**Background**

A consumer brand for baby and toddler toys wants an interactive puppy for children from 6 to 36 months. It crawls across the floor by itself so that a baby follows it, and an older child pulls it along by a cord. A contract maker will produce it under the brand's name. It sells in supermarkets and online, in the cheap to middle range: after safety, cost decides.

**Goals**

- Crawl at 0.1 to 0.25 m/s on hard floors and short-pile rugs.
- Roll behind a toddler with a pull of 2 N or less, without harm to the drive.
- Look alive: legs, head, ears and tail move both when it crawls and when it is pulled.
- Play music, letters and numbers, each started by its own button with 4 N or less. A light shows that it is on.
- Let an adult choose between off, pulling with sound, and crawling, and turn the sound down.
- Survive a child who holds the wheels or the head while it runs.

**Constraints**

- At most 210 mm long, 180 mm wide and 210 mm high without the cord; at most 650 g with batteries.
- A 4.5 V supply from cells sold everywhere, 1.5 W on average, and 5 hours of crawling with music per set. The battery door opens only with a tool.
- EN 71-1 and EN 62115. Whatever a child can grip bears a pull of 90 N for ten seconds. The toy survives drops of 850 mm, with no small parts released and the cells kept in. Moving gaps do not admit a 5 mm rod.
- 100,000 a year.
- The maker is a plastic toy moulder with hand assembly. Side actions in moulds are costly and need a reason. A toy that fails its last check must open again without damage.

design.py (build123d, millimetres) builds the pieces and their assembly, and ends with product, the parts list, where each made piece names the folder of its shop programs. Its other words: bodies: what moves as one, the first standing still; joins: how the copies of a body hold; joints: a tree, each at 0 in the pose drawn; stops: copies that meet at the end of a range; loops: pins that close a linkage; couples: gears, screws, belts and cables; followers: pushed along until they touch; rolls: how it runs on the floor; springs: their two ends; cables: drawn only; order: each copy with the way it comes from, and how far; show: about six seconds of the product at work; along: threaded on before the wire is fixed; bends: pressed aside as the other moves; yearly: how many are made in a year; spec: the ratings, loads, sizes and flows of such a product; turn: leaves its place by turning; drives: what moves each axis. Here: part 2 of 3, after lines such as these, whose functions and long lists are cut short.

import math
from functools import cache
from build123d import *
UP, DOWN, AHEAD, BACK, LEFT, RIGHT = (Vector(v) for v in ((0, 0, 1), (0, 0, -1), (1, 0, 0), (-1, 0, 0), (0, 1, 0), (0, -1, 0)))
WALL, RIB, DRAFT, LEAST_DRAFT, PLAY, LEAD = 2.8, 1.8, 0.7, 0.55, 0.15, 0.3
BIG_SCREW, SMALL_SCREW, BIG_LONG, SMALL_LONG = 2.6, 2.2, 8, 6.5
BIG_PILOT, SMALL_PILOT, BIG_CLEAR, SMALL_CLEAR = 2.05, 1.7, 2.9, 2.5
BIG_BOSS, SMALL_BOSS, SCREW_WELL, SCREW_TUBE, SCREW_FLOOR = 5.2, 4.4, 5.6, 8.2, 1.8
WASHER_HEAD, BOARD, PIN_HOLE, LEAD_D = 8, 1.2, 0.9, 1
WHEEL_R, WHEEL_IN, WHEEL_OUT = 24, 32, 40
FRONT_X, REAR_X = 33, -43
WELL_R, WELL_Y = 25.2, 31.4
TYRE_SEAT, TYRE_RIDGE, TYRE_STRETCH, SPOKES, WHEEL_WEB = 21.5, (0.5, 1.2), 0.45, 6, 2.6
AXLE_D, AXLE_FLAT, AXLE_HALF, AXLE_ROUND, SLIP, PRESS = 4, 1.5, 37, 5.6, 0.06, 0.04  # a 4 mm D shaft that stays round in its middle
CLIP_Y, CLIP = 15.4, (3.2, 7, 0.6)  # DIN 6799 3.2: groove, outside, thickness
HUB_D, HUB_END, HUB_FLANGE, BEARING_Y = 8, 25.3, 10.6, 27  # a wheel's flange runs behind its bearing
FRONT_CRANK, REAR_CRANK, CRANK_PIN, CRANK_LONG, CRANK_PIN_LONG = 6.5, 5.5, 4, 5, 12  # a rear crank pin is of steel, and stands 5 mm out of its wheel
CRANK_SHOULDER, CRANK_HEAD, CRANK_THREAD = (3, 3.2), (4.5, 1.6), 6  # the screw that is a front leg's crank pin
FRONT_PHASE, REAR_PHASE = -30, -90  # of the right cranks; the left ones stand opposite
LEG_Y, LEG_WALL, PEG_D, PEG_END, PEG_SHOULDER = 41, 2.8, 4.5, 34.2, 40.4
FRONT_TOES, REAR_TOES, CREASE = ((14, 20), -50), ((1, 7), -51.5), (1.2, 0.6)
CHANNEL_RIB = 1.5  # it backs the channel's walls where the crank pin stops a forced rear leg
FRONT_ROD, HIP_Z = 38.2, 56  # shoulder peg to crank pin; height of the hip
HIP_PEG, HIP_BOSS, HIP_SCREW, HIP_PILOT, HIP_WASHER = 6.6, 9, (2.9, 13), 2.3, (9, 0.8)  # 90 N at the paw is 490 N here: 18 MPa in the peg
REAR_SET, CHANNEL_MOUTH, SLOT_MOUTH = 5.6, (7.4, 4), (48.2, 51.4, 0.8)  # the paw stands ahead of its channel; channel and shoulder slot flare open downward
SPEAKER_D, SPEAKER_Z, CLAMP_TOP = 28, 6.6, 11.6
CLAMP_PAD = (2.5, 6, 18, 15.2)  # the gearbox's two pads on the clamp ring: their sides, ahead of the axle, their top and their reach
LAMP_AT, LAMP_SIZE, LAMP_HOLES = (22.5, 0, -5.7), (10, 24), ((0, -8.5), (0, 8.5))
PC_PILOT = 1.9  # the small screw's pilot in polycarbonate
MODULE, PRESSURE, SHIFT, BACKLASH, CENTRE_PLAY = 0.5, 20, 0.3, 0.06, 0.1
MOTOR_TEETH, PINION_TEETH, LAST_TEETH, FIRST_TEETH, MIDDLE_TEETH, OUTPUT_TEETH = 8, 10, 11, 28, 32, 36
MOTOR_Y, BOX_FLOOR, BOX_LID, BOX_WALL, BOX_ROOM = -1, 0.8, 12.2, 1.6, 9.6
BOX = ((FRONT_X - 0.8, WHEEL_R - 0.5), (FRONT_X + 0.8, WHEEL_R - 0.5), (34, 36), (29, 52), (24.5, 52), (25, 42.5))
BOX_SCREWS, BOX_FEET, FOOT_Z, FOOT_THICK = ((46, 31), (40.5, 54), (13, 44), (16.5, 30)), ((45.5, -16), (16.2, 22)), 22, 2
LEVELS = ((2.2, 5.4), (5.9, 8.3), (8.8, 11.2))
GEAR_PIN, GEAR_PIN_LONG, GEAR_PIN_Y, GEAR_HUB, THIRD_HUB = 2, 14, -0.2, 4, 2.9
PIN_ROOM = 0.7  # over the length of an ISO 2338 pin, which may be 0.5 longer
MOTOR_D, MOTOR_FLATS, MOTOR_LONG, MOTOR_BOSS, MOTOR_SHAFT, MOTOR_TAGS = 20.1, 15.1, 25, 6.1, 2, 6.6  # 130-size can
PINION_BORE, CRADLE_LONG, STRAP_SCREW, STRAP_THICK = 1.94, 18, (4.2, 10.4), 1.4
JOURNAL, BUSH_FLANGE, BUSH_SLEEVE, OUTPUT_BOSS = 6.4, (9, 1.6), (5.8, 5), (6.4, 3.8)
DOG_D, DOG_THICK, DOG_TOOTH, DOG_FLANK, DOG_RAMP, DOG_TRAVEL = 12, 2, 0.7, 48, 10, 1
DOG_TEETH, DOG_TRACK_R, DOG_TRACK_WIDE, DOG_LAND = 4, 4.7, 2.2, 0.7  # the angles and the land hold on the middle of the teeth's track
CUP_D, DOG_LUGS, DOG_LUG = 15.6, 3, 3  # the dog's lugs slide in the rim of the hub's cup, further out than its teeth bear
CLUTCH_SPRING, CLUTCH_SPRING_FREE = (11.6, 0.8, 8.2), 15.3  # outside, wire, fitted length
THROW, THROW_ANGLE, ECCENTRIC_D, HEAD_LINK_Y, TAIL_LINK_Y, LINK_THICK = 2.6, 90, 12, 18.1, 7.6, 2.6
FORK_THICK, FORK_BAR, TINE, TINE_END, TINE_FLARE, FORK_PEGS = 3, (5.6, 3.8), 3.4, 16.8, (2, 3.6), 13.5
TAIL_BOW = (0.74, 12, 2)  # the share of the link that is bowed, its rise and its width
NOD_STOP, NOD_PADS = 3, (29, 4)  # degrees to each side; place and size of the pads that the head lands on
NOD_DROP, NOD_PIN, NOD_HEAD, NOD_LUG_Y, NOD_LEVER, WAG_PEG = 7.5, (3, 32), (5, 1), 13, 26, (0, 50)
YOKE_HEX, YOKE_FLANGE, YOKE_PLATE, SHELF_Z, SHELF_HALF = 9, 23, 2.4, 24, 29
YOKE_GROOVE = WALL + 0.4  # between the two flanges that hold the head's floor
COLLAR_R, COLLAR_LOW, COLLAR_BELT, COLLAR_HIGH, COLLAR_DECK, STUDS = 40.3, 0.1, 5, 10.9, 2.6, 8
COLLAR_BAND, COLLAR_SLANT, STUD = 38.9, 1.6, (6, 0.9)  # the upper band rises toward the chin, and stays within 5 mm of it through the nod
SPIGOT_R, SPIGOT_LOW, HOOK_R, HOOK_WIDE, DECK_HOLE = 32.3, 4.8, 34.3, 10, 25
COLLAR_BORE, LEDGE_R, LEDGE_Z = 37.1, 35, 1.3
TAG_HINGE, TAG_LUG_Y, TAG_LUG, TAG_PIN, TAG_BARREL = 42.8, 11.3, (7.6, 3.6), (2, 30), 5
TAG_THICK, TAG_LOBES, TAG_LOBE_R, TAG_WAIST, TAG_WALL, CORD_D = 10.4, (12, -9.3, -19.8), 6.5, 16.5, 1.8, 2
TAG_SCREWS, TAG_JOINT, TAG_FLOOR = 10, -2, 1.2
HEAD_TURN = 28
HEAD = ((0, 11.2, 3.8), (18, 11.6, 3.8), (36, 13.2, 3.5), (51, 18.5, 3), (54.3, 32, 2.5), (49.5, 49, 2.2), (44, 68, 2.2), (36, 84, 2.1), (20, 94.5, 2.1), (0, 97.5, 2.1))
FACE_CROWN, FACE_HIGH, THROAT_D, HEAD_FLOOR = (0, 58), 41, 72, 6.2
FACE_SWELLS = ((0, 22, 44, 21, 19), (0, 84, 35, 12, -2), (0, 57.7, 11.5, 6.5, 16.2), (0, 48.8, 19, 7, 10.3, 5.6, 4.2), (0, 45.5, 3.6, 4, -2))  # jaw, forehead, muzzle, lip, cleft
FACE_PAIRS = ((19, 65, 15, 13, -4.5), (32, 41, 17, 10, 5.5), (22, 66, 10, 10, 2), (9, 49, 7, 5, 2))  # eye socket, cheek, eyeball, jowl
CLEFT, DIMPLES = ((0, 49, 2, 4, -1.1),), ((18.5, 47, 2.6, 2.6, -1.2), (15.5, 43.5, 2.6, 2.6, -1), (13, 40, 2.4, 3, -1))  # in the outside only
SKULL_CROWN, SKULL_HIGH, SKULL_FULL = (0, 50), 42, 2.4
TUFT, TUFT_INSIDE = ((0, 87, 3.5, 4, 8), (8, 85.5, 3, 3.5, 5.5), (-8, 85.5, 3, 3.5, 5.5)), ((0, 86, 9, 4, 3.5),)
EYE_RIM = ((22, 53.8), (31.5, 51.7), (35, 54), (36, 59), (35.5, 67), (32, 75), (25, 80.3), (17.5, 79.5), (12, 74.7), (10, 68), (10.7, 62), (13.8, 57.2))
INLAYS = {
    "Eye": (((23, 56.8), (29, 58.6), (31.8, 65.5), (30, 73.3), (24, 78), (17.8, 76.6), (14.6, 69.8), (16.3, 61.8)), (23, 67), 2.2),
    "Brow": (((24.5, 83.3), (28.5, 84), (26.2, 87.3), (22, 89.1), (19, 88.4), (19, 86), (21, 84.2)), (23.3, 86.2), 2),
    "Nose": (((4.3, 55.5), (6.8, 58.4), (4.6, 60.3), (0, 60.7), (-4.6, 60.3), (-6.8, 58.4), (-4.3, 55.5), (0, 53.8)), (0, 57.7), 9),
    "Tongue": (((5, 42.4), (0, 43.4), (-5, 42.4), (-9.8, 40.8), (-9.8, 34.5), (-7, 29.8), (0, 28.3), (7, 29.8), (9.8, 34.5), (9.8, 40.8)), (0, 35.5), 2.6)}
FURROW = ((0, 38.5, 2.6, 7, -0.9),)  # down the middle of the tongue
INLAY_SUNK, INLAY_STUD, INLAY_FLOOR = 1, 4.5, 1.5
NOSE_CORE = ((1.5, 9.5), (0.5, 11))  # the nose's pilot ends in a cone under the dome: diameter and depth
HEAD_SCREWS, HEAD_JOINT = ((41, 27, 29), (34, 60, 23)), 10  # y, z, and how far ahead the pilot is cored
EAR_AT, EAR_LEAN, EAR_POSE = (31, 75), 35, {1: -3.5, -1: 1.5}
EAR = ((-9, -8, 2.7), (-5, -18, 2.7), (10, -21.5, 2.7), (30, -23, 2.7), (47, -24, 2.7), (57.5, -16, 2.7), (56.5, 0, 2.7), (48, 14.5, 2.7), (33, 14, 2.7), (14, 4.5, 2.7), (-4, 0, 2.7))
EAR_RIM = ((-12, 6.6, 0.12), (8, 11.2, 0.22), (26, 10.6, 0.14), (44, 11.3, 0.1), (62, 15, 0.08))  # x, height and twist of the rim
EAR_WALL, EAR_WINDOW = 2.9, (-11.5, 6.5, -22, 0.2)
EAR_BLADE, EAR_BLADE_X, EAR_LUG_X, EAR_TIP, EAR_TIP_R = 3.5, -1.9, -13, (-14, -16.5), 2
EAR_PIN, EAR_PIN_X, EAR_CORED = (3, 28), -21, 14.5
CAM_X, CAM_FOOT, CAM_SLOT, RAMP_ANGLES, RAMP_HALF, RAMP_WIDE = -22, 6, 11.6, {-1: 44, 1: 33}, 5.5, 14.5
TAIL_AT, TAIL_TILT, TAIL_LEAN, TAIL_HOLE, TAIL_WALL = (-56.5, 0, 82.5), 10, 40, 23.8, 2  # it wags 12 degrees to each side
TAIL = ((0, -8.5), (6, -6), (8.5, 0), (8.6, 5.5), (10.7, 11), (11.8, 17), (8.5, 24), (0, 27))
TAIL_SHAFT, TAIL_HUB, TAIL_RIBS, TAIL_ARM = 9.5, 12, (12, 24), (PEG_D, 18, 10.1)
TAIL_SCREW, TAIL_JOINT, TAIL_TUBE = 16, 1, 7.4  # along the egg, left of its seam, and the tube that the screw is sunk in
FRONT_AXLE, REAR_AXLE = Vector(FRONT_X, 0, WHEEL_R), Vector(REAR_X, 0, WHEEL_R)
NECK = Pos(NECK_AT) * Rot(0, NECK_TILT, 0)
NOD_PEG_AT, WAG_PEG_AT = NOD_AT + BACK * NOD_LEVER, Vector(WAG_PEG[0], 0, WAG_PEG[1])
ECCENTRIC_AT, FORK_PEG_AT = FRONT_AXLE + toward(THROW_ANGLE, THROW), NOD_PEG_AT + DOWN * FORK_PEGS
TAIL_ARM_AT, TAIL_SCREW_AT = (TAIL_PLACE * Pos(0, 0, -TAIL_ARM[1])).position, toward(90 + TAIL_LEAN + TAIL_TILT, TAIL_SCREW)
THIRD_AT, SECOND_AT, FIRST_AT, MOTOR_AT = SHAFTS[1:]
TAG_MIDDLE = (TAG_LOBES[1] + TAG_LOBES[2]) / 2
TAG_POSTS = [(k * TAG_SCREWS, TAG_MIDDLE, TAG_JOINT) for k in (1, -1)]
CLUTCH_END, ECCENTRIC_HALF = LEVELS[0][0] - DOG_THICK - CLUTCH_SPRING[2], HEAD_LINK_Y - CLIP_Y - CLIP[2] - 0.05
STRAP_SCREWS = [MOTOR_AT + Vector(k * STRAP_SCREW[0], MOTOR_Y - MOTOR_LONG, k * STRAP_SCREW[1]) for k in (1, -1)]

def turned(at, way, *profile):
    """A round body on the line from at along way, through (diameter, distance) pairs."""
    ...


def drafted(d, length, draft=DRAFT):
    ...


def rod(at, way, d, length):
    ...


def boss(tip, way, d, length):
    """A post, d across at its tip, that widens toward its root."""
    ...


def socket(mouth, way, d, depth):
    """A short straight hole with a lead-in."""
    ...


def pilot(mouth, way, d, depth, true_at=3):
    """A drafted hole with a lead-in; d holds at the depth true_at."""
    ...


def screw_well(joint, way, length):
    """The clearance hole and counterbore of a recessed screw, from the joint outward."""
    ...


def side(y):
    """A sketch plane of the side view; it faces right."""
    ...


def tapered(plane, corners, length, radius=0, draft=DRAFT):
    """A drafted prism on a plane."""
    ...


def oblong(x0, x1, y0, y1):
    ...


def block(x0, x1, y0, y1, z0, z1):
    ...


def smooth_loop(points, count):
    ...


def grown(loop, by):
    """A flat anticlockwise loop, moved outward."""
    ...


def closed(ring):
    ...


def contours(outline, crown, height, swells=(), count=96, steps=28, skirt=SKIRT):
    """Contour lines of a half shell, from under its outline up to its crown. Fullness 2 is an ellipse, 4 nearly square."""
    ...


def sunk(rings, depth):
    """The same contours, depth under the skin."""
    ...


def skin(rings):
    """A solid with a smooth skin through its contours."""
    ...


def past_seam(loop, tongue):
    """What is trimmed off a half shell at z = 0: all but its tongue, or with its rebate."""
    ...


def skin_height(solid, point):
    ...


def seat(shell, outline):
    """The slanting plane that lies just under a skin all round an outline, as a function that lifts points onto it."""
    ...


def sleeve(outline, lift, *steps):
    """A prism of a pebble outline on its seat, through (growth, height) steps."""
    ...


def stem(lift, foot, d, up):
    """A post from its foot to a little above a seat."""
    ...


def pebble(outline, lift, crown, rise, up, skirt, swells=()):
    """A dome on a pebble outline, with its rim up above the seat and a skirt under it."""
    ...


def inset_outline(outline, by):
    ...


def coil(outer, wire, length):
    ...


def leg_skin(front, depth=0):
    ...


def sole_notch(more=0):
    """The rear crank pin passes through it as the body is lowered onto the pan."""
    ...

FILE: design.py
@cache
def leg(front):
    toes, sole = FRONT_TOES if front else REAR_TOES
    face, stroke, (mouth, flare) = WHEEL_OUT + (LEAD if front else 0.5) - LEG_Y, HIP_Z - WHEEL_R, CHANNEL_MOUTH
    peg_d, channel = PEG_D if front else HIP_PEG, Plane.XY.offset(face).rotated((0, 0, -REAR_SET))

    def channel_outline(wall, past):
        """The crank pin works in its straight part, and comes in through the flare."""
        half, top, end = CRANK_PIN / 2 + 0.25 + wall, REAR_CRANK + 0.5 - stroke, -stroke - REAR_CRANK - 1.5
        right = [(mouth / 2 + wall, end - flare - past), (mouth / 2 + wall, end - flare + 0.5), (half, end), (half, top)]
        with BuildSketch(channel) as outline:
            Polygon(*right, *((-x, y) for x, y in right[::-1]), align=None)
            with Locations((0, top)):
                Circle(half)
        return outline.sketch

    with BuildPart() as guide:  # the boss for the crank screw, or the channel and the ribs that tie it to the hip and to both sides
        if front:
            add(boss((0, -FRONT_ROD, face), UP, CRANK_SHOULDER[0] + 2 * RIB, 20))
        else:
            extrude(channel_outline(RIB - 0.2, 0), 20, taper=-DRAFT)
            add(tapered(channel.offset(-face), oblong(-RIB / 2, RIB / 2, REAR_CRANK + 3.5 - stroke, 20), 20, draft=-LEAST_DRAFT))
            dead_centre = -math.sqrt(stroke ** 2 - REAR_CRANK ** 2)
            add(tapered(channel.offset(-face), oblong(-30, 30, dead_centre - CHANNEL_RIB / 2, dead_centre + CHANNEL_RIB / 2), 20, draft=-LEAST_DRAFT))
        add(Rot(0, 0, 90 - REAR_SET) * boss((0, 0, PEG_SHOULDER - LEG_Y), UP, 7 if front else HIP_BOSS, 20))
    with BuildPart() as creases:
        with BuildSketch():
            with Locations(*((x, sole) for x in toes)):
                SlotOverall(14, CREASE[0], rotation=90)
        extrude(amount=20, taper=-DRAFT)
        add(Pos(0, 0, -CREASE[1]) * leg_skin(front), mode=Mode.SUBTRACT)
    with BuildPart() as shell:
        add(leg_skin(front))
        add(leg_skin(front, LEG_WALL) - guide.part, mode=Mode.SUBTRACT)
        split(bisect_by=Plane.XY)
        add(guide.part & block(-15, 15, -60, 9, -2, 0))
        add(turned((0, 0, 0), DOWN, (peg_d + 0.07, 0), (peg_d - 0.07, LEG_Y - PEG_END - LEAD), (peg_d - 2 * LEAD, LEG_Y - PEG_END)))
        add(pilot((0, 0, PEG_END - LEG_Y), UP, *((SMALL_PILOT, 12) if front else (HIP_PILOT, 17.5, 6))), mode=Mode.SUBTRACT)
        if front:
            add(pilot((0, -FRONT_ROD, face), UP, SMALL_PILOT, 8.5), mode=Mode.SUBTRACT)
        else:
            extrude(channel_outline(0, 1), 8, taper=DRAFT, mode=Mode.SUBTRACT)
            add(sole_notch(), mode=Mode.SUBTRACT)
        add(creases.part, mode=Mode.SUBTRACT)
    return shell.part


def other_hand(part):
    with BuildPart() as twin:
        add(part)
        mirror(about=Plane.YZ, mode=Mode.REPLACE)
    return twin.part


def make_front_leg_right():
    return leg(True)


def make_front_leg_left():
    return other_hand(leg(True))


def make_rear_leg_right():
    return leg(False)


def make_rear_leg_left():
    return other_hand(leg(False))


# Wheels: drawn with z outward from the toy's middle, and the crank on +x

def d_bore(z0, z1, round_for=0.1):
    """A slip fit on the axle, from a round mouth at z0 up to z1, with its flat on +y."""
    d = AXLE_D + SLIP
    mouth = turned((0, 0, z0), UP, (d + 2 * LEAD, 0), (drafted(d, round_for, LEAST_DRAFT), LEAD), (d, LEAD + round_for), (2 * AXLE_FLAT - 0.2, 0.9 + round_for))
    return (rod((0, 0, z0 + round_for), UP, d, z1 - z0 - round_for) - block(-d, d, AXLE_FLAT + SLIP / 2, d, z0, z1)) + mouth


def crank_screw_room():
    web, bore, room = WHEEL_OUT - WHEEL_WEB, CRANK_SHOULDER[0] + 0.2, CRANK_HEAD[0] + 0.2
    return turned((FRONT_CRANK, 0, 0), UP, (drafted(room, web - HUB_END, LEAST_DRAFT), HUB_END), (room, web), (bore, web), (bore, WHEEL_OUT))


def wheel(front):
    """It slides onto the axle by hand, in one position only; the bearing between its flange and its shoulder keeps it there."""
    middle, inner, flange = (WHEEL_IN + WHEEL_OUT) / 2, TYRE_SEAT - RIB, HUB_FLANGE / 2
    with BuildPart() as disc:
        with BuildSketch(Plane.XZ) as section:
            if front:
                tread = [(TYRE_SEAT - 0.1, WHEEL_OUT), (TYRE_SEAT, middle + TYRE_RIDGE[1]), (TYRE_SEAT + TYRE_RIDGE[0], middle), (TYRE_SEAT, middle - TYRE_RIDGE[1]),
                         (TYRE_SEAT - 0.1, WHEEL_IN), (inner, WHEEL_IN)]
            else:
                rings = [(r + dr, WHEEL_OUT - dz) for r in (15.5, 19) for dr, dz in ((-0.7, 0), (0, 0.4), (0.7, 0))]
                tread = [*rings, (WHEEL_R - 0.1, WHEEL_OUT), (WHEEL_R, middle), (WHEEL_R - 0.1, WHEEL_IN), (inner + 1.8, WHEEL_IN)]
            Polygon((0, WHEEL_OUT), *tread, (tread[-1][0] - 0.3, WHEEL_OUT - WHEEL_WEB), (flange + 0.2, WHEEL_OUT - WHEEL_WEB), (flange + 0.1, WELL_Y + LEAD), (HUB_D / 2, WELL_Y + LEAD),
                    (HUB_D / 2, BEARING_Y - 0.3), (flange - LEAD, BEARING_Y - 0.35), (flange, BEARING_Y - 0.6), (flange - 0.05, HUB_END), (0, HUB_END), align=None)
            if not front:
                fillet([v for v in section.vertices() if abs(v.X - WHEEL_R + 0.1) < 0.01], 2)
        revolve(axis=Axis.Z)
        with BuildSketch(Plane.XY.offset(WHEEL_OUT - 1.5)):
            with PolarLocations((inner + HUB_D / 2 + 1.5 + (not front) * 1.5) / 2, SPOKES, 30):
                Rectangle(inner - HUB_D / 2 + 0.5 + (not front) * 1.5, 1.3)
        extrude(amount=WHEEL_IN + 2.5 - WHEEL_OUT, taper=1)
        if front:
            add(crank_screw_room(), mode=Mode.SUBTRACT)
        else:
            add(boss((REAR_CRANK, 0, WHEEL_IN + 0.7), UP, CRANK_PIN + 2 * RIB, 6))  # seat of the steel crank pin
            add(socket((REAR_CRANK, 0, WHEEL_OUT), DOWN, CRANK_PIN - 0.06, WHEEL_OUT - WHEEL_IN - 0.5), mode=Mode.SUBTRACT)
        add(d_bore(HUB_END, AXLE_HALF + 0.5, 5), mode=Mode.SUBTRACT)
    return disc.part


def make_front_wheel():
    return wheel(True)


def make_rear_wheel():
    return wheel(False)


def make_tyre():
    """Its two lands are 2 % under the rim's size, and its groove sits on the rim's ridge."""
    half, seat_r, (high, wide) = (WHEEL_OUT - WHEEL_IN) / 2, TYRE_SEAT - TYRE_STRETCH, TYRE_RIDGE
    with BuildPart() as tyre:
        with BuildSketch(Plane.XZ) as section:
            right = [(WHEEL_R - 0.1, half), (seat_r - 0.1, half), (seat_r, wide * (1 + (TYRE_STRETCH - PRESS) / high))]
            Polygon((WHEEL_R, 0), *right, (TYRE_SEAT + high - PRESS, 0), *((r, -z) for r, z in right[::-1]), align=None)
            fillet([v for v in section.vertices() if abs(v.X - WHEEL_R + 0.1) < 0.01], 1.8)
        revolve(axis=Axis.Z)
    return tyre.part


def make_axle():
    """Both flats lie in one plane, parallel to the cranks, so that two like wheels stand half a turn apart."""
    groove, _, clip = CLIP
    with BuildPart() as axle:
        Cylinder(AXLE_D / 2, 2 * AXLE_HALF)
        chamfer(axle.edges().filter_by(GeomType.CIRCLE), LEAD)
        with BuildSketch(Plane.XY.offset(CLIP_Y - 0.05), Plane.XY.offset(-CLIP_Y - clip)):
            Circle(AXLE_D)
            Circle(groove / 2, mode=Mode.SUBTRACT)
        extrude(amount=clip + 0.05, mode=Mode.SUBTRACT)
        add([block(-AXLE_D, AXLE_D, AXLE_FLAT, AXLE_D, *sorted((k * AXLE_ROUND, k * AXLE_HALF))) for k in (1, -1)], mode=Mode.SUBTRACT)
    return axle.part


# Gearbox: gears are drawn with z toward the right flank, bushes with z toward their clips

def gear_outline(teeth):
    """Involute teeth; pinions are shifted out and wheels in. A tooth stands on +x."""
    pinion, angle, pitch = teeth < 17, math.radians(PRESSURE), MODULE * teeth / 2
    shift = SHIFT if pinion else -SHIFT
    base, tip, root = pitch * math.cos(angle), pitch + MODULE * (1.2 if pinion else 0.9 if teeth == OUTPUT_TEETH else 0.8), pitch - MODULE * (1.25 - shift)
    involute = lambda a: math.tan(a) - a
    half = lambda r: (MODULE * (math.pi / 2 + 2 * shift * math.tan(angle)) - BACKLASH / 2) / (2 * pitch) + involute(angle) - involute(math.acos(min(1, base / r)))
    edges, step, middle = [], 2 * math.pi / teeth, (base + tip) / 2
    for k in range(teeth):
        at = lambda r, way, turn=0: Vector(r * math.cos((k + turn) * step + way * half(r)), r * math.sin((k + turn) * step + way * half(r)))
        edges += [Edge.make_line(at(root, -1), at(base, -1)), Edge.make_three_point_arc(at(base, -1), at(middle, -1), at(tip, -1)),
                  Edge.make_three_point_arc(at(tip, -1), at(tip, 0), at(tip, 1)), Edge.make_three_point_arc(at(tip, 1), at(middle, 1), at(base, 1)),
                  Edge.make_line(at(base, 1), at(root, 1)), Edge.make_three_point_arc(at(root, 1), at(root, 0, 0.5), at(root, -1, 1))]
    return Face(Wire(edges))


def toothed(teeth, y0, y1):
    return Pos(0, 0, -y1) * Solid.extrude(gear_outline(teeth), (0, 0, y1 - y0))


def bore_mouth(z, way, d):
    return turned((0, 0, z), way, (d + 0.4, 0), (d - 0.2, LEAD))


def compound_gear(teeth, level, pinion_from, pinion_to, hub_from, hub_to, pinion=PINION_TEETH):
    with BuildPart() as gear:
        add(toothed(teeth, *LEVELS[level]))
        add(toothed(pinion, pinion_from, pinion_to))
        add(rod((0, 0, -hub_to), UP, GEAR_HUB - 0.1, hub_to - hub_from))
        Hole(GEAR_PIN / 2 + 0.04)
        add(bore_mouth(-min(LEVELS[level][0], pinion_from, hub_from), DOWN, GEAR_PIN + 0.08), mode=Mode.SUBTRACT)
    return gear.part


def make_first_gear():
    return compound_gear(FIRST_TEETH, 0, LEVELS[0][1], LEVELS[2][1], LEVELS[2][1], BOX_LID - 0.2)


def make_second_gear():
    return compound_gear(MIDDLE_TEETH, 2, LEVELS[1][0] - 0.2, LEVELS[2][0], LEVELS[1][0] - 1.5, BOX_LID - 0.2)


def make_third_gear():
    return compound_gear(MIDDLE_TEETH, 1, LEVELS[0][0], LEVELS[1][0], LEVELS[1][1], LEVELS[1][1] + THIRD_HUB, LAST_TEETH)


def make_motor_pinion():
    with BuildPart() as pinion:
        add(toothed(MOTOR_TEETH, LEVELS[0][0] - 0.8, LEVELS[0][1]))
        Hole(PINION_BORE / 2)
        add(bore_mouth(0.8 - LEVELS[0][0], DOWN, PINION_BORE), mode=Mode.SUBTRACT)
    return pinion.part


def dog_teeth(more=0):
    """Ratchet teeth with radial edges, on a round track. The steep flank drives, and slips when the wheels are held; in tow the ramp clicks over, and the motor stands still."""
    face, high, wide = -LEVELS[0][0], DOG_TOOTH + more / 2, DOG_TRACK_WIDE + 3 * more
    flank, ramp = (1 / math.tan(math.radians(angle)) for angle in (DOG_FLANK, DOG_RAMP))
    heel, toe = -DOG_TOOTH * ramp - more / 2, DOG_LAND + DOG_TOOTH * flank + more / 2
    with BuildPart(mode=Mode.PRIVATE) as tooth:
        for along, deep in ((heel, 0), (heel + high * ramp, high), (toe - high * flank, high), (toe, 0)):
            with BuildSketch(Plane.XZ.rotated((0, 0, math.degrees(along / DOG_TRACK_R)))):
                with Locations((DOG_TRACK_R, face + LEAD)):
                    Rectangle(2 * wide, deep + LEAD, align=(Align.CENTER, Align.MAX))
        loft(ruled=True)
        with BuildSketch(Plane.XY.offset(face)):
            Circle(DOG_TRACK_R + wide / 2)
            Circle(DOG_TRACK_R - wide / 2, mode=Mode.SUBTRACT)
        extrude(amount=DOG_THICK, both=True, mode=Mode.INTERSECT)
    return [Rot(0, 0, 360 * k / DOG_TEETH) * tooth.part for k in range(DOG_TEETH)]


def dog_lugs(z, high, more=0):
    return [Rot(0, 0, 360 * k / DOG_LUGS) * block(DOG_D / 2 - 1, CUP_D / 2 - 0.2 + 9 * more, -DOG_LUG / 2 - more, DOG_LUG / 2 + more, z, z + high) for k in range(DOG_LUGS)]


def make_output_gear():
    """It runs on the round middle of the axle."""
    boss_d, boss_long = OUTPUT_BOSS
    with BuildPart() as gear:
        add(toothed(OUTPUT_TEETH, *LEVELS[0]))
        add(dog_teeth(PLAY), mode=Mode.SUBTRACT)
        add(turned((0, 0, -LEVELS[0][0]), UP, (boss_d, 0), (boss_d - 0.1, boss_long - LEAD), (boss_d - 2 * LEAD, boss_long)))
        add(socket((0, 0, boss_long - LEVELS[0][0]), DOWN, AXLE_D + SLIP, boss_long + LEVELS[0][1]), mode=Mode.SUBTRACT)
    return gear.part


def make_clutch_dog():
    with BuildPart() as dog:
        add(turned((0, 0, -LEVELS[0][0]), UP, (DOG_D, 0), (DOG_D - 0.1, DOG_THICK)))
        add([*dog_teeth(), *dog_lugs(-LEVELS[0][0], DOG_THICK)])
        Hole(OUTPUT_BOSS[0] / 2 + PLAY)
    return dog.part


def make_clutch_spring():
    return coil(*CLUTCH_SPRING)


def bush(sleeve_d, sleeve_long, flange_d, end):
    """A journal of the drive axle, which ends against a clip; z = 0 is the flange's inner face."""
    flange = BUSH_FLANGE[1]
    return turned((0, 0, 0), UP, (drafted(sleeve_d, -sleeve_long), -sleeve_long), (sleeve_d, 0), (flange_d, 0), (flange_d, flange), (JOURNAL, flange),
                  (JOURNAL - 0.11, end - LEAD), (JOURNAL - 2 * LEAD, end))


def make_axle_bush():
    """Its sleeve takes the clutch spring's thrust from the output gear."""
    sleeve_long, end = BUSH_SLEEVE[1], CLIP_Y - LEVELS[0][1] - BUSH_SLEEVE[1]
    with BuildPart() as spacer:
        add(bush(*BUSH_SLEEVE, BUSH_FLANGE[0], end))
        add(d_bore(-sleeve_long, end, 0.6), mode=Mode.SUBTRACT)
    return spacer.part


def make_clutch_hub():
    """A cup that holds the spring. The dog's lugs slide in three slots of its rim, and stop on their ends."""
    deep, stub, bore = CLUTCH_SPRING[2] + DOG_THICK - LEAD, -CLUTCH_END - AXLE_ROUND - 0.4, DOG_D + LEAD
    with BuildPart() as hub:
        add(bush(JOURNAL + 0.6, stub, CUP_D, CLIP_Y + CLUTCH_END))
        add(turned((0, 0, 0), DOWN, (CUP_D, 0), (drafted(CUP_D, -deep), deep)) - pilot((0, 0, -deep), UP, bore, deep, deep))
        add([*dog_lugs(-deep, deep - CLUTCH_SPRING[2] + DOG_TRAVEL, 0.1), d_bore(-stub, CLIP_Y + CLUTCH_END)], mode=Mode.SUBTRACT)
    return hub.part


def box_outline(y, by):
    with BuildSketch(side(y)) as outline:
        Polygon(*BOX, align=None)
        offset(amount=by)
    return outline.sketch


def at_pins(feature, y, way, d, length):
    return [feature(at + LEFT * y, way, d, length) for at in (FIRST_AT, SECOND_AT, THIRD_AT)]


def box_foot(y, way):
    """A forked foot that runs from y out to its screw."""
    x, screw_y = BOX_FEET[way.Y > 0]
    reach, plane = abs(screw_y - y) + 3, side(y) if way.Y < 0 else side(y).reverse()
    more = (reach - 4) * math.tan(math.radians(DRAFT))
    foot = tapered(plane, oblong(x - (4.6 if way.Y < 0 else 3.1), x + (3.6 if way.Y < 0 else 3.1), *sorted(-way.Y * z for z in (FOOT_Z - more, FOOT_Z + FOOT_THICK + more))), reach)
    with BuildSketch(Plane.XY.offset(FOOT_Z - 1)) as fork:
        with Locations((x, screw_y + 3 * way.Y)):
            SlotCenterToCenter(6, BIG_CLEAR, rotation=90)
    return foot - extrude(fork.sketch, 4, mode=Mode.PRIVATE)


def clamp_pad(y, way):
    """It runs from y out over the speaker's clamp ring."""
    x0, x1, top, reach = CLAMP_PAD
    plane = side(y) if way.Y < 0 else side(y).reverse()
    return tapered(plane, oblong(FRONT_X + x0, FRONT_X + x1, *sorted(-way.Y * z for z in (CLAMP_TOP, top))), reach - abs(y))


def motor_outline(y, more):
    with BuildSketch(side(y)) as outline:
        with Locations((MOTOR_AT.X, MOTOR_AT.Z)):
            Circle(MOTOR_D / 2 + more)
            Rectangle(30, MOTOR_FLATS + 2 * more, mode=Mode.INTERSECT)
    return outline.sketch


def clutch_room(more=0):
    return turned(FRONT_AXLE, RIGHT, (CUP_D + 1.2 + 2 * more, -BOX_FLOOR), (CUP_D + 0.8 + 2 * more, BUSH_FLANGE[1] - CLUTCH_END + 0.2 + more))


def make_gearbox_housing():
    thrust = LEVELS[0][0] - 0.2 - BOX_FLOOR  # the height of the rings that the gears run against
    with BuildPart() as housing:
        extrude(box_outline(MOTOR_Y, BOX_ROOM + BOX_WALL + 0.1), BOX_LID - MOTOR_Y, dir=LEFT, taper=DRAFT)
        add([boss((x, BOX_LID, z), RIGHT, SMALL_BOSS, BOX_LID - MOTOR_Y) for x, z in BOX_SCREWS])
        add([clutch_room(BOX_WALL), boss(FRONT_AXLE + RIGHT * (CLIP_Y - 1.4), LEFT, JOURNAL + 3.4, 3)])
        extrude(motor_outline(MOTOR_Y, BOX_WALL + 0.2), CRADLE_LONG, dir=RIGHT, taper=LEAST_DRAFT)
        extrude(motor_outline(MOTOR_Y, BOX_WALL + 0.2), BOX_FLOOR - MOTOR_Y, dir=LEFT)
        add([boss(at, LEFT, SMALL_BOSS, BOX_FLOOR - at.Y) for at in STRAP_SCREWS])
        add([box_foot(BOX_FLOOR, RIGHT), clamp_pad(CLUTCH_END - BUSH_FLANGE[1] - 0.4, RIGHT)])
        extrude(box_outline(BOX_LID, BOX_ROOM + 0.1), BOX_LID - BOX_FLOOR, dir=RIGHT, taper=DRAFT, mode=Mode.SUBTRACT)
        extrude(motor_outline(MOTOR_Y, 0.05), MOTOR_LONG + 1, dir=RIGHT, taper=-LEAST_DRAFT, mode=Mode.SUBTRACT)
        add(at_pins(rod, BOX_FLOOR, LEFT, GEAR_PIN + 2.4, thrust))
        add(boss(SECOND_AT + LEFT * (LEVELS[1][0] - 1.7), RIGHT, GEAR_HUB + 0.1, LEVELS[1][0] - 1.7))
        add([clutch_room(), *at_pins(boss, GEAR_PIN_Y - 0.05, LEFT, GEAR_PIN + 0.02, 5), socket(FRONT_AXLE + LEFT * (CLUTCH_END - BUSH_FLANGE[1] - 0.2), RIGHT, JOURNAL + 0.1, 6),
             rod(MOTOR_AT + LEFT * MOTOR_Y, LEFT, MOTOR_BOSS + 0.1, 3), *(pilot((x, BOX_LID, z), RIGHT, SMALL_PILOT, 11) for x, z in BOX_SCREWS),
             *(pilot(at, LEFT, SMALL_PILOT, 15) for at in STRAP_SCREWS)], mode=Mode.SUBTRACT)
    return housing.part


def make_gearbox_lid():
    foot_x, floor = BOX_FEET[1][0], GEAR_PIN_Y - 0.05 + GEAR_PIN_LONG + PIN_ROOM
    with BuildPart() as lid:
        extrude(box_outline(BOX_LID, BOX_ROOM + BOX_WALL), RIB, dir=LEFT)
        with BuildSketch(side(BOX_LID)):
            with Locations(*BOX_SCREWS):
                Circle(SMALL_BOSS / 2 + 0.2)
            with Locations((foot_x + 2.8, FOOT_Z + 3.5)):
                RectangleRounded(12, 11, 1)
        extrude(amount=-RIB)
        extrude(box_outline(BOX_LID, BOX_ROOM - 0.05) - box_outline(BOX_LID, BOX_ROOM - 1.1), 0.8, dir=RIGHT)  # locating lip
        add([*at_pins(rod, BOX_LID, LEFT, GEAR_PIN + 2.4, floor + 1.1 - BOX_LID), rod(FRONT_AXLE + LEFT * BOX_LID, LEFT, JOURNAL + 3.4, CLIP_Y - 0.5 - BOX_LID), box_foot(BOX_LID + RIB, LEFT), clamp_pad(BOX_LID, LEFT)])
        add(rod(THIRD_AT + LEFT * BOX_LID, RIGHT, GEAR_PIN + 2.2, 0.8))
        add([*(socket(at + LEFT * y, LEFT, GEAR_PIN + 0.04, floor - y) for at, y in ((FIRST_AT, BOX_LID), (SECOND_AT, BOX_LID), (THIRD_AT, BOX_LID - 0.8))),
             socket(FRONT_AXLE + LEFT * BOX_LID, LEFT, JOURNAL + 0.1, 5),
             *(rod((x, BOX_LID, z), LEFT, SMALL_CLEAR, 3) for x, z in BOX_SCREWS)], mode=Mode.SUBTRACT)
    return lid.part


def make_motor_strap():
    half = math.hypot(*STRAP_SCREW)
    with BuildPart() as strap:
        with BuildSketch():
            SlotCenterToCenter(2 * half, 5.6)
            Circle(MOTOR_BOSS / 2 + 1.8)
            Circle(MOTOR_BOSS / 2 + 0.1, mode=Mode.SUBTRACT)
            with Locations((half, 0), (-half, 0)):
                Circle(SMALL_CLEAR / 2, mode=Mode.SUBTRACT)
        extrude(amount=STRAP_THICK)
    return strap.part


# Nod and wag linkage

def make_eccentric():
    """z points to the left; z = 0 is the middle of the head link. It lies between the axle's clip and the wheel's hub."""
    face, hub_end = ECCENTRIC_HALF, HUB_END - LEAD - HEAD_LINK_Y
    with BuildPart() as eccentric:
        add(turned((THROW, 0, 0), UP, (ECCENTRIC_D - 2 * LEAD, -face), (ECCENTRIC_D, LEAD - face), (ECCENTRIC_D, face - LEAD), (ECCENTRIC_D - 2 * LEAD, face)))
        add(boss((0, 0, hub_end), DOWN, 6, hub_end - face))
        add([Rot(0, 0, THROW_ANGLE - FRONT_PHASE - 180) * d_bore(-face, hub_end), boss((2 * THROW + 0.2, 0, -face), UP, 3, 2 * face)], mode=Mode.SUBTRACT)
    return eccentric.part


def link(length, near, far, share, rise, wide):
    """A flat, bowed link. When a child forces the tail to its stop, the bow gives, with under 2 % of strain."""
    span = share * length
    with BuildPart() as bar:
        with BuildSketch():
            with BuildLine():
                RadiusArc((0, 0), (span, 0), span ** 2 / (8 * rise) + rise / 2)
                if share < 1:
                    Line((span, 0), (length, 0))
                offset(amount=wide / 2)
            make_face()
            Circle(near / 2 + 1.7)
            with Locations((length, 0)):
                Circle(far / 2 + 1.9)
        extrude(amount=LINK_THICK / 2, both=True)
        add(socket((0, 0, LINK_THICK / 2), DOWN, near, LINK_THICK), mode=Mode.SUBTRACT)
    return bar.part


def make_head_link():
    """A forked lever on the yoke's two pegs, drawn in the side view. It drops over the eccentric as the body is closed. When a child holds the head, its bar gives, with 1.2 % of strain."""
    half, (flare, flare_long), crown = ECCENTRIC_D / 2 + 0.1, TINE_FLARE, ECCENTRIC_AT.Z + 1
    pegs, fork = [(at.X, at.Z) for at in (NOD_PEG_AT, FORK_PEG_AT)], Vector(FRONT_X, crown)
    root = Vector(FORK_PEG_AT.X, FORK_PEG_AT.Z + 1.5)
    across = (fork - root).normalized().cross(UP)
    with BuildPart() as lever:
        with BuildSketch() as outline:
            SlotCenterPoint((pegs[0][0], pegs[0][1] - FORK_PEGS / 2), pegs[0], PEG_D + 4)
            Polygon(root + across * FORK_BAR[0] / 2, fork + across * FORK_BAR[1] / 2, fork - across * FORK_BAR[1] / 2, root - across * FORK_BAR[0] / 2, align=None)
            with Locations(fork):
                Circle(half + TINE)
            Polygon(*oblong(FRONT_X - half - TINE, FRONT_X + half + TINE, TINE_END, crown), align=None)
            fillet([v for v in outline.vertices() if crown + 1 < v.Y < root.Y + 2 and abs(v.Y - FORK_PEG_AT.Z) > 0.01], 3)
            with Locations(fork):
                Circle(half, mode=Mode.SUBTRACT)
            right = [(half + flare, TINE_END), (half, TINE_END + flare_long), (half, crown)]
            Polygon(*((FRONT_X + x, z) for x, z in right), *((FRONT_X - x, z) for x, z in right[::-1]), align=None, mode=Mode.SUBTRACT)
        extrude(amount=FORK_THICK / 2, both=True)
        add([socket((*at, FORK_THICK / 2), DOWN, PEG_D + 0.2, FORK_THICK) for at in pegs], mode=Mode.SUBTRACT)
    return lever.part


def make_tail_link():
    length, eye = (TAIL_ARM_AT - WAG_PEG_AT).length, TAIL_ARM[0] + LEAD
    with BuildPart() as bar:
        add(link(length, PEG_D + 0.2, eye, *TAIL_BOW))
        add(turned((length, 0, 0), UP, (eye + 0.9, -LINK_THICK / 2), (eye, 0), (eye + 0.9, LINK_THICK / 2)), mode=Mode.SUBTRACT)  # flared, as the tail's arm swings in it
    return bar.part


def neck_hexagon(more=0):
    """The yoke's keyed neck, in the head's frame: its corners lie on the partings of both the yoke and the head."""
    return [((YOKE_HEX + more) * math.cos(a), (YOKE_HEX + more) * math.sin(a)) for a in map(math.radians, (HEAD_TURN, 90, 180 - HEAD_TURN, 180 + HEAD_TURN, 270, -HEAD_TURN))]


def parted(corners, reach):
    """A rib across the side view that narrows to both sides."""
    right = tapered(side(0), corners, reach)
    return right + right.mirror(Plane.XZ)

def make_neck_yoke():
    """Drawn in the collar's frame. The head's floor lies in a groove between two flanges, which takes a push or a pull on the head; the shelf steadies it."""
    nod, fork, wag = ((NECK.inverse() * Pos(at)).position for at in (NOD_PEG_AT, FORK_PEG_AT, WAG_PEG_AT))
    hub, floor, shelf_top, fork_seat = Vector(0, 0, -NOD_DROP), HEAD_FLOOR - 0.1, SHELF_Z + RIB / 2, HEAD_LINK_Y - FORK_THICK / 2
    key = Rot(0, 0, -HEAD_TURN) * tapered(Plane.XY, neck_hexagon(), 40, draft=0)
    with BuildPart() as yoke:
        with BuildSketch(side(0)):
            Polygon(*oblong(-6.5, 6.5, -NOD_DROP, shelf_top), align=None)
            for start, end, width in ((hub, nod, 13), (nod, wag, 8)):
                SlotCenterPoint((((start + end) / 2).X, ((start + end) / 2).Z), (end.X, end.Z), width)
        extrude(amount=YOKE_PLATE / 2, both=True)
        add([parted(oblong(-1.7, 1.7, -NOD_DROP, shelf_top), 7), parted(oblong(-1.4, 1.4, -NOD_DROP, floor - 1), YOKE_FLANGE / 2 - 0.5)])
        for low in (floor - RIB, floor + YOKE_GROOVE, shelf_top):
            add(parted(oblong(-15, 15, low, low + RIB), 15) & rod((0, 0, 0), UP, YOKE_FLANGE, 40))
        for low, high in ((floor - 1, floor + YOKE_GROOVE + 1), (shelf_top - WALL, shelf_top + 1)):
            add(parted(oblong(-15, 15, low, high), 15) & key)
        pockets = [tapered(side(-YOKE_PLATE / 2), oblong(x - 1.5, x + 1.5, low, high), 12, draft=-DRAFT)
                   for x in (-3.4, 3.4) for low, high in ((floor + LEAD, floor + YOKE_GROOVE - LEAD), (shelf_top - LEAD - 1.3, shelf_top - LEAD))]  # they core the keys, beside the rib
        add([*pockets, *(pocket.mirror(Plane.XZ) for pocket in pockets)], mode=Mode.SUBTRACT)
        add([boss(hub + way * (NOD_LUG_Y - 0.3), -way, 7, NOD_LUG_Y - 0.3) for way in (LEFT, RIGHT)])
        web = Plane((nod + fork) / 2, x_dir=(nod - fork).normalized(), z_dir=LEFT)
        add(tapered(web, oblong(-FORK_PEGS / 2, FORK_PEGS / 2, -YOKE_PLATE / 2, YOKE_PLATE / 2), fork_seat - 0.5))
        for at, shoulder, long in ((nod, fork_seat, FORK_THICK - 0.1), (fork, fork_seat, FORK_THICK - 0.1), (wag, TAIL_LINK_Y - LINK_THICK / 2 - PLAY, LINK_THICK + 2 * PLAY)):
            end = shoulder + long  # the head link is clamped; the tail link swings
            add(turned(at, LEFT, (drafted(6.6, shoulder), 0), (6.6, shoulder), (PEG_D, shoulder), (PEG_D, end - LEAD), (PEG_D - LEAD, end)))
            add(pilot(at + LEFT * end, RIGHT, PC_PILOT, SMALL_LONG + 1), mode=Mode.SUBTRACT)
        add([boss(at + LEFT * (HEAD_LINK_Y - SMALL_LONG - 1), RIGHT, 3, HEAD_LINK_Y) for at in (nod, fork)], mode=Mode.SUBTRACT)  # the long pegs are cored from behind
        add([pilot(hub + way * (NOD_LUG_Y - 0.3), -way, NOD_PIN[0] + 0.06, NOD_LUG_Y - 0.3, NOD_LUG_Y - 0.3) for way in (LEFT, RIGHT)], mode=Mode.SUBTRACT)
    return yoke.part


# Tail: drawn about its hinge, which is z

@cache
def tail_egg(depth=0):
    points = [Vector(r, 0, t) for r, t in TAIL]
    if depth:
        ways = [AHEAD, *((b - a).normalized() for a, b in zip(points, points[2:])), BACK]
        points = [p + way.cross(LEFT) * depth for p, way in zip(points, ways)]
    curve = Edge.make_spline(points, [AHEAD, BACK], scale=False)
    egg = Solid.revolve(Face(Wire([curve, Edge.make_line(points[-1], points[0])])), 360, Axis.Z)
    return Rot(0, -TAIL_LEAN - TAIL_TILT, 0) * Rot(0, 0, 90) * egg


def tail_bores(more=0):
    """The shaft is a tube, with a web where the arm stands."""
    d, web = TAIL_SHAFT - 2 * TAIL_WALL + 2 * more, 2.4 - more
    return [rod((0, 0, 0), DOWN, d, TAIL_ARM[1] - web), rod((0, 0, -TAIL_ARM[1] - web), DOWN, d, 10)]


def tail_screw_well():
    joint, floor = TAIL_JOINT, TAIL_JOINT + SCREW_FLOOR
    return turned(TAIL_SCREW_AT, LEFT, (SMALL_BOSS + 0.15, 0), (SMALL_BOSS + 0.1, joint), (SMALL_CLEAR, joint), (SMALL_CLEAR, floor), (SMALL_BOSS + 0.2, floor), (drafted(SMALL_BOSS + 0.2, 12), floor + 12))


def tail_half(way):
    """One screw joins the halves. A second, in the end of the arm, keeps the link on."""
    (arm_d, arm_z, arm_end), upper, lower = TAIL_ARM, TAIL_RIBS[0] + 0.95, TAIL_RIBS[1] - 0.95
    with BuildPart() as half:
        add(tail_egg())
        add(turned((0, 0, 0), DOWN, (TAIL_SHAFT, 5), (TAIL_SHAFT, upper), (TAIL_HUB, upper), (TAIL_HUB, lower), (TAIL_SHAFT, lower), (TAIL_SHAFT, lower + 3), (TAIL_SHAFT - 1, lower + 3.5)))
        add([tail_egg(TAIL_WALL), *tail_bores()], mode=Mode.SUBTRACT)
        split(bisect_by=Plane.XZ, keep=Keep.TOP if way.Y < 0 else Keep.BOTTOM)
        if way.Y > 0:
            add([boss(TAIL_SCREW_AT, way, TAIL_TUBE, 10.4), turned((0, 0, -arm_z), LEFT, (arm_d + 0.1, TAIL_SHAFT / 2), (arm_d, arm_end - LEAD), (arm_d - LEAD, arm_end))])
            add([tail_screw_well(), socket((0, 0, -arm_z), way, 2.1, 2.3), pilot((0, arm_end, -arm_z), RIGHT, SMALL_PILOT, arm_end - 2)], mode=Mode.SUBTRACT)
        else:
            add([boss(TAIL_SCREW_AT + LEFT * TAIL_JOINT, way, SMALL_BOSS, 10.7 + TAIL_JOINT), turned((0, 0, -arm_z), LEFT, (2, 0), (2, 1.7), (1.5, 2))])
            add(pilot(TAIL_SCREW_AT + LEFT * TAIL_JOINT, way, SMALL_PILOT, 10), mode=Mode.SUBTRACT)
    return half.part


def make_tail_left():
    return tail_half(LEFT)


def make_tail_right():
    return tail_half(RIGHT)


# Collar and tag

def hook_windows():
    """Openings in the neck plate through which the mould forms its four hooks."""
    foot, high = UP * (-WALL - PLAY), WALL + PLAY + COLLAR_DECK + 0.5
    ring = boss(foot, UP, 2 * LEDGE_R, high) - boss(foot + UP * high, DOWN, 2 * (SPIGOT_R - 0.15), high)
    window = tapered(Plane(foot), oblong(0, 40, -HOOK_WIDE / 2 - 0.2, HOOK_WIDE / 2 + 0.2), high, draft=-DRAFT) & ring
    return [Rot(0, 0, angle) * window for angle in range(45, 360, 90)]


def make_collar():
    rim, (stud, proud), barrel = Plane(Rot(0, 0, -HEAD_TURN) * Pos(0, 0, COLLAR_HIGH) * Rot(0, -COLLAR_SLANT, 0)), STUD, TAG_LUG_Y - 0.3
    with BuildPart() as collar:
        with BuildSketch(Plane.XZ):
            with BuildLine():
                ThreePointArc((COLLAR_R - 1.4, COLLAR_LOW), (COLLAR_R - 0.35, 2.4), (COLLAR_R, COLLAR_BELT))
                ThreePointArc((COLLAR_R, COLLAR_BELT), (COLLAR_R - 0.25, 6.7), (COLLAR_R - 0.9, 8))
                Polyline((COLLAR_R - 0.9, 8), (COLLAR_BAND + 0.05, 8.3), (COLLAR_BAND - 0.05, COLLAR_HIGH + 2), (COLLAR_BORE + 0.35, COLLAR_HIGH + 2),
                         (COLLAR_BORE, LEDGE_Z), (LEDGE_R, LEDGE_Z), (LEDGE_R, COLLAR_LOW), (COLLAR_R - 1.4, COLLAR_LOW))
            make_face()
        revolve(axis=Axis.Z)
        split(bisect_by=rim, keep=Keep.BOTTOM)
        fillet(collar.faces().sort_by(Axis.Z)[-1].edges(), 0.4)
        head = turned((COLLAR_R, 0, COLLAR_BELT), AHEAD, (stud + 0.2, -2), (stud, proud - 0.5), (stud - 0.8, proud - 0.1), (1, proud))
        add([Rot(0, 0, 360 * k / STUDS) * head for k in range(1, STUDS)])
        with BuildSketch(side(0)):  # the barrel of the tag's hinge
            with Locations((TAG_HINGE - 1.5, COLLAR_BELT)):
                SlotCenterToCenter(3, TAG_BARREL)
            with Locations((TAG_HINGE - 4.5, COLLAR_BELT)):
                Rectangle(6, TAG_BARREL)
        add(extrude(amount=barrel, both=True, mode=Mode.PRIVATE) - rod((0, 0, -5), UP, 2 * COLLAR_BORE + 1.5, 20))
        add([pilot((TAG_HINGE, way.Y * barrel, COLLAR_BELT), -way, TAG_PIN[0] + SLIP, barrel, barrel) for way in (LEFT, RIGHT)], mode=Mode.SUBTRACT)
        add(block(0.2 - COLLAR_BORE, 1 - LEDGE_R, -1.6, 1.6, 0, 2), mode=Mode.SUBTRACT)  # keyway
    return collar.part


def make_neck_plate():
    """It hooks under the body's neck, holds the collar down, and carries the nod pin, the ear cam and the lamps."""
    hook = block(0, 40, -HOOK_WIDE / 2, HOOK_WIDE / 2, -SPIGOT_LOW, -WALL - PLAY) & (rod((0, 0, -9), UP, 2 * HOOK_R, 9) - rod((0, 0, -9), UP, 2 * SPIGOT_R - 1, 9))
    cam, rim, step = Rot(0, 0, -HEAD_TURN) * Pos(CAM_X, 0, COLLAR_DECK), COLLAR_BORE - PLAY, LEDGE_R - PLAY
    with BuildPart() as plate:
        with BuildSketch(Plane.XZ):
            Polygon((rim, COLLAR_DECK), (DECK_HOLE / 2, COLLAR_DECK), (DECK_HOLE / 2, COLLAR_LOW), (SPIGOT_R - 2, COLLAR_LOW), (SPIGOT_R - RIB, -SPIGOT_LOW), (SPIGOT_R - 0.06, -SPIGOT_LOW),
                    (SPIGOT_R, COLLAR_LOW), (step, COLLAR_LOW), (step, LEDGE_Z + 0.05), (rim, LEDGE_Z + 0.05), align=None)
        revolve(axis=Axis.Z)
        add([Rot(0, 0, angle) * hook for angle in range(45, 360, 90)])
        add([block(0.2 - HOOK_R, 0.5 - SPIGOT_R, -1, 1, -WALL, 0.5), block(0.4 - COLLAR_BORE, 1 - LEDGE_R, -1.5, 1.5, COLLAR_LOW, 2)])  # keys for the body and the collar
        for k in (1, -1):  # lugs for the nod pin
            add(tapered(Plane.XY.offset(0.5).reverse(), oblong(-4.2, 4.2, *sorted((k * (NOD_LUG_Y - 0.1), k * (NOD_PIN[1] / 2 + 0.1)))), NOD_DROP + 4.3))
        pad_x, pad_d = NOD_PADS  # a head that is forced lands on these
        add([boss((k * pad_x, 0, HEAD_FLOOR + 0.25 - (pad_x + pad_d / 2) * math.tan(math.radians(NOD_STOP))), DOWN, pad_d, 3) for k in (1, -1)])
        add([boss((LAMP_AT[0] + x, y, LAMP_AT[2] + BOARD), UP, SMALL_BOSS, 5) for x, y in LAMP_HOLES])
        add(cam * (block(-4.6, 4.6, -4.6, 4.6, -0.5, 1.6) - block(*(k * (CAM_FOOT / 2 + 0.1) for k in (-1, 1, -1, 1)), 0, 3)))
        add([*hook_windows(), cam * rod((0, 0, 1), DOWN, BIG_CLEAR, 4), *(socket((0, k * (NOD_PIN[1] / 2 + 0.1), -NOD_DROP), RIGHT * k, NOD_PIN[0] + 0.05, 5) for k in (1, -1)),
             *(pilot((LAMP_AT[0] + x, y, LAMP_AT[2] + BOARD), UP, PC_PILOT, 5.8) for x, y in LAMP_HOLES)], mode=Mode.SUBTRACT)
    return plate.part


def bone(z, by=0):
    across, upper, lower = TAG_LOBES
    with BuildSketch(Plane.XY.offset(z)) as outline:
        with Locations(*((k * across, y) for k in (1, -1) for y in (upper, lower))):
            Circle(TAG_LOBE_R)
        with Locations((0, (upper + lower) / 2)):
            Rectangle(2 * across, TAG_WAIST)
        fillet([v for v in outline.vertices() if abs(v.Y - upper) > 0.1 and abs(v.Y - lower) > 0.1], 5)
        if by:
            offset(amount=by)
    return outline.sketch


def cord_slot(more=0):
    """It is open to the tag's back, where a tongue of the lid closes it."""
    half = CORD_D / 2 + 0.2 + more
    with BuildSketch(Plane.XZ.offset(TAG_WAIST / 2 - TAG_MIDDLE + 1)) as slot:
        Circle(half)
        Polygon((half, 0), (-half, 0), (-half - 0.1, -TAG_THICK / 2 - 1), (half + 0.1, -TAG_THICK / 2 - 1), align=None)
    return extrude(slot.sketch, -4, mode=Mode.PRIVATE)


def make_tag_front():
    """A cup with both eyes, drawn about the hinge, which is x, with z out of its face. The cord is tied round the middle post."""
    half, (eye, eye_wide) = TAG_THICK / 2, TAG_LUG
    slab = tapered(Plane.XY, oblong(TAG_LUG_Y, TAG_LUG_Y + eye_wide, -2 * eye, eye), eye)
    with BuildPart() as lug:
        with BuildSketch(Plane.YZ):
            with Locations((-3, 0)):
                SlotCenterToCenter(6, eye - 1.6)
            Circle(eye / 2)
        extrude(amount=2 * TAG_LUG_Y)
        add(slab + slab.mirror(Plane.XY), mode=Mode.INTERSECT)
    with BuildPart() as tag:
        extrude(bone(0), half, both=True, taper=2)
        fillet(tag.edges().group_by(Axis.Z)[-1], 1.1)
        fillet(tag.edges().group_by(Axis.Z)[0], 0.5)
        add(both_sides([lug.part]))
        extrude(bone(-half, -TAG_WALL), TAG_THICK - TAG_WALL - 0.2, taper=1, mode=Mode.SUBTRACT)
        extrude(bone(half, -2.4), -0.4, mode=Mode.SUBTRACT)
        add([boss(at, UP, SMALL_BOSS, half - 1 - TAG_JOINT) for at in TAG_POSTS])
        add(boss((0, TAG_MIDDLE, RIB + 0.1 - half), UP, SMALL_BOSS, TAG_THICK - RIB - 1.1))
        add([cord_slot(), *(pilot(at, UP, SMALL_PILOT, 5.8) for at in TAG_POSTS), pilot((0, TAG_MIDDLE, RIB + 0.1 - half), UP, SMALL_PILOT, 7),
             *(socket(way * (TAG_LUG_Y + eye_wide), -way, TAG_PIN[0] - 0.06, eye_wide) for way in (AHEAD, BACK))], mode=Mode.SUBTRACT)
    return tag.part


def make_tag_back():
    """The lid, with two sunk screws and a ring that steadies the cord's post."""
    back, well = -TAG_THICK / 2, SMALL_BOSS + 0.2
    with BuildPart() as lid:
        extrude(bone(back, -TAG_WALL - PLAY), RIB, taper=1)
        add([boss(at, DOWN, well + 2.4, TAG_JOINT - back - 1) for at in TAG_POSTS])
        add(rod((0, TAG_MIDDLE, back + RIB), UP, well + 2.4, 1.2) - rod((0, TAG_MIDDLE, back + RIB), UP, well, 1.2))
        add(tapered(Plane.XY.offset(back), oblong(-CORD_D / 2 - 0.1, CORD_D / 2 + 0.1, TAG_MIDDLE - TAG_WAIST / 2 + 0.2, TAG_MIDDLE - TAG_WAIST / 2 + 3), -back - CORD_D / 2 - 0.2))
        add([turned(at, DOWN, (SMALL_CLEAR, 0), (SMALL_CLEAR, TAG_FLOOR), (well, TAG_FLOOR), (well + 0.1, TAG_JOINT - back)) for at in TAG_POSTS], mode=Mode.SUBTRACT)
    return lid.part


# Head: each shell is drawn with x across, y up and z out of its own half

SEAM = HEAD + tuple((-y, z, full) for y, z, full in HEAD[-2:0:-1])


@cache
def face_skin(depth=0):
    paired = lambda swells: tuple((k * y, *rest) for y, *rest in swells for k in (1, -1))
    swells = FACE_SWELLS + paired(FACE_PAIRS) + (() if depth else CLEFT + paired(DIMPLES))
    return skin(sunk(contours(SEAM, FACE_CROWN, FACE_HIGH, swells, 120, 56), depth))


def throat(depth):
    """The round neck that dips into the collar."""
    return rod((0, 0, 0), LEFT, THROAT_D - 2 * depth, 30).split(Plane((0, HEAD_FLOOR + depth, 0), z_dir=(0, 1, -0.01)))


@cache
def face_form(depth=0):
    return face_skin(depth) + throat(depth)


@cache
def skull_form(depth=0):
    return skin(sunk(contours(tuple((y, z, SKULL_FULL) for y, z, _ in SEAM), SKULL_CROWN, SKULL_HIGH, TUFT_INSIDE if depth else TUFT, 144, 40), depth)) + throat(depth)


def both_sides(solids):
    return [*solids, *(solid.mirror(Plane.YZ) for solid in solids)]


def each_inlay(feature):
    """A feature for the eyes, brows, nose and tongue."""
    return [copy for name, (_, at, _) in INLAYS.items() for copy in (both_sides([feature(name)]) if at[0] else [feature(name)])]


def inlay_seat(name):
    return seat(face_skin, INLAYS[name][0])


def stud_end(name):
    return inlay_seat(name)(Vector(INLAYS[name][1]), -INLAY_SUNK - (2.5 if name == "Nose" else INLAY_STUD))


def inlay_pad(name, wall=RIB):
    return sleeve(INLAYS[name][0], inlay_seat(name), (wall, -INLAY_SUNK - wall * 1.15), (wall + 0.3, 16))


def inlay_cup(name, wall=INLAY_FLOOR):
    return boss(stud_end(name) + DOWN * wall, UP, SMALL_BOSS + 0.3 + 2 * wall, 12)


def inlay_screw_hole(name):
    """The room for the screw's head, the hole through the cup's floor, and the socket of the stud."""
    room = SMALL_BOSS + 0.2
    return turned(stud_end(name), UP, (room + 0.2, -9), (room, -INLAY_FLOOR), (SMALL_CLEAR, -INLAY_FLOOR), (SMALL_CLEAR, 0), (room, 0), (drafted(room, 9), 9))


def ear_frame(k):
    """The plane that an ear is drawn on, in the head's frame; k is 1 on the left."""
    lean = math.radians(EAR_LEAN + EAR_POSE[k])
    return Plane((0, k * EAR_AT[0], EAR_AT[1]), x_dir=(0, -math.sin(lean), k * math.cos(lean)), z_dir=(0, k * math.cos(lean), math.sin(lean)))


def head_notches(front, more=0):
    """The ears' windows and the keyed neck opening, which lie in the seam."""
    top, bottom, rear, fore = EAR_WINDOW
    frame = Pos(*EAR_AT, -2) * Rot(0, 0, EAR_LEAN - 90)
    window = frame * tapered(Plane.XY, oblong(top - more, bottom + more, 3.9 if front else 3, 16), 2 + more + (fore if front else -rear), draft=1)
    neck = [tapered(Plane.XZ.offset(-SHELF_Z - 3), [(y, x) for x, y in neck_hexagon(0.1 + more)], SHELF_Z, draft=0)]
    if not front:  # the ear cam's post stands through the floor
        neck.append(tapered(Plane.XY, oblong(-CAM_SLOT / 2 - more, CAM_SLOT / 2 + more, 3, SHELF_Z + 3), CAM_SLOT / 2 + 2 - CAM_X + more))
    return both_sides([window]) + neck


def head_shelf():
    return tapered(Plane.XY.offset(60).reverse(), oblong(-SHELF_HALF, SHELF_HALF, -SHELF_Z - 1.25, 1.25 - SHELF_Z), 60, draft=0.52)


def ear_socket(start, end):
    d = EAR_PIN[0] + 0.03
    return turned((*EAR_AT, 0), UP, (d + 2 * LEAD, start), (drafted(d, end - start - LEAD, LEAST_DRAFT), start + LEAD), (d, end + PIN_ROOM / 2))


def eye_crease():
    """The V groove round an eye."""
    loop = smooth_loop(EYE_RIM, 28)
    heights = [skin_height(face_skin(), p) for p in loop]
    rings = [closed([p + UP * (z + up) for p, z in zip(grown(loop, by), heights)]) for by, up in ((0, -0.8), (2.2, 4), (-2.2, 4))]
    return Solid.make_loft(rings + rings[:1], ruled=True)


def make_face_shell():
    with BuildPart() as room:
        add(face_form(WALL))
        add([head_shelf(), *both_sides([boss((*EAR_AT, -0.5), UP, 6, 40), *(boss((y, z, HEAD_JOINT), UP, BIG_BOSS, 35) for y, z, _ in HEAD_SCREWS)])], mode=Mode.SUBTRACT)
        add(each_inlay(inlay_pad), mode=Mode.SUBTRACT)
        add(each_inlay(inlay_cup), mode=Mode.SUBTRACT)
    with BuildPart() as face:
        add(face_form())
        add(room.part, mode=Mode.SUBTRACT)
        add(past_seam(smooth_loop(SEAM, 72), tongue=True), mode=Mode.SUBTRACT)
        add(both_sides([eye_crease()]), mode=Mode.SUBTRACT)
        add(each_inlay(lambda name: sleeve(INLAYS[name][0], inlay_seat(name), (PLAY, -INLAY_SUNK), (PLAY + 0.3, 16))), mode=Mode.SUBTRACT)
        add([*each_inlay(inlay_screw_hole), *head_notches(True),
             *both_sides([ear_socket(0, EAR_PIN_X + EAR_PIN[1]), boss((*EAR_AT, EAR_CORED), DOWN, 1.8, EAR_CORED),
                          *(pilot((y, z, HEAD_JOINT), UP, BIG_PILOT, end - HEAD_JOINT) for y, z, end in HEAD_SCREWS)])], mode=Mode.SUBTRACT)
    return face.part


def make_rear_head():
    ear_face = EAR_BLADE / 2 + PLAY - EAR_LUG_X
    tubes = lambda length: both_sides([boss((y, z, -HEAD_JOINT), UP, SCREW_TUBE, length) for y, z, _ in HEAD_SCREWS])
    with BuildPart() as room:
        add(skull_form(WALL))
        add([head_shelf(), *tubes(55), *both_sides([boss((*EAR_AT, ear_face), UP, 6, 30)])], mode=Mode.SUBTRACT)
    with BuildPart() as skull:
        add(skull_form())
        add(room.part, mode=Mode.SUBTRACT)
        add(past_seam(smooth_loop(SEAM, 72), tongue=False), mode=Mode.SUBTRACT)
        add(tubes(HEAD_JOINT + 2))
        add([*head_notches(False), *both_sides([ear_socket(ear_face, -EAR_PIN_X), *(screw_well((y, z, -HEAD_JOINT), UP, 55) for y, z, _ in HEAD_SCREWS)])], mode=Mode.SUBTRACT)
    return skull.part


@cache
def inlay(name):
    outline, at, rise = INLAYS[name]
    lift, end, stud = inlay_seat(name), stud_end(name), SMALL_BOSS - 0.1
    with BuildPart() as piece:
        add(pebble(outline, lift, at, rise, 0.5, INLAY_SUNK + 0.5, FURROW if name == "Tongue" else ()))
        if name == "Nose":
            web = tapered(Plane.XY.offset(end.Z - 3), oblong(-1.8, 1.8, at[1] - 9, at[1] + 9), 2 * rise, draft=-DRAFT)
            add(pebble(inset_outline(outline, 1.3), lift, at, rise - 1.5, 0.5, INLAY_SUNK + 1) - web - stem(lift, end, stud, rise), mode=Mode.SUBTRACT)
        add(stem(lift, end, stud, 0))
        add(pilot(end, UP, SMALL_PILOT, NOSE_CORE[0][1] if name == "Nose" else 5.7), mode=Mode.SUBTRACT)
        if name == "Nose":
            add(turned(end, UP, *NOSE_CORE), mode=Mode.SUBTRACT)
    return piece.part


def make_eye_left():
    return inlay("Eye")


def make_eye_right():
    return other_hand(inlay("Eye"))


def make_brow_left():
    return inlay("Brow")


def make_brow_right():
    return other_hand(inlay("Brow"))


def make_nose():
    return inlay("Nose")


def make_tongue():
    return inlay("Tongue")


# Ears

def ear_rim(x, y):
    """The height of the ear's rim, which waves along it and twists forward at the root."""
    weights = [math.prod((x - other[0]) / (row[0] - other[0]) for other in EAR_RIM if other is not row) for row in EAR_RIM]
    return sum(w * (height + twist * (y - EAR[0][1])) for w, (_, height, twist) in zip(weights, EAR_RIM))


def blade_slab(x=EAR_BLADE_X):
    half = EAR_BLADE / 2 + 0.11
    return tapered(Plane.XY.offset(16).reverse(), oblong(-30, 30, -x - half, half - x), 37, draft=LEAST_DRAFT)
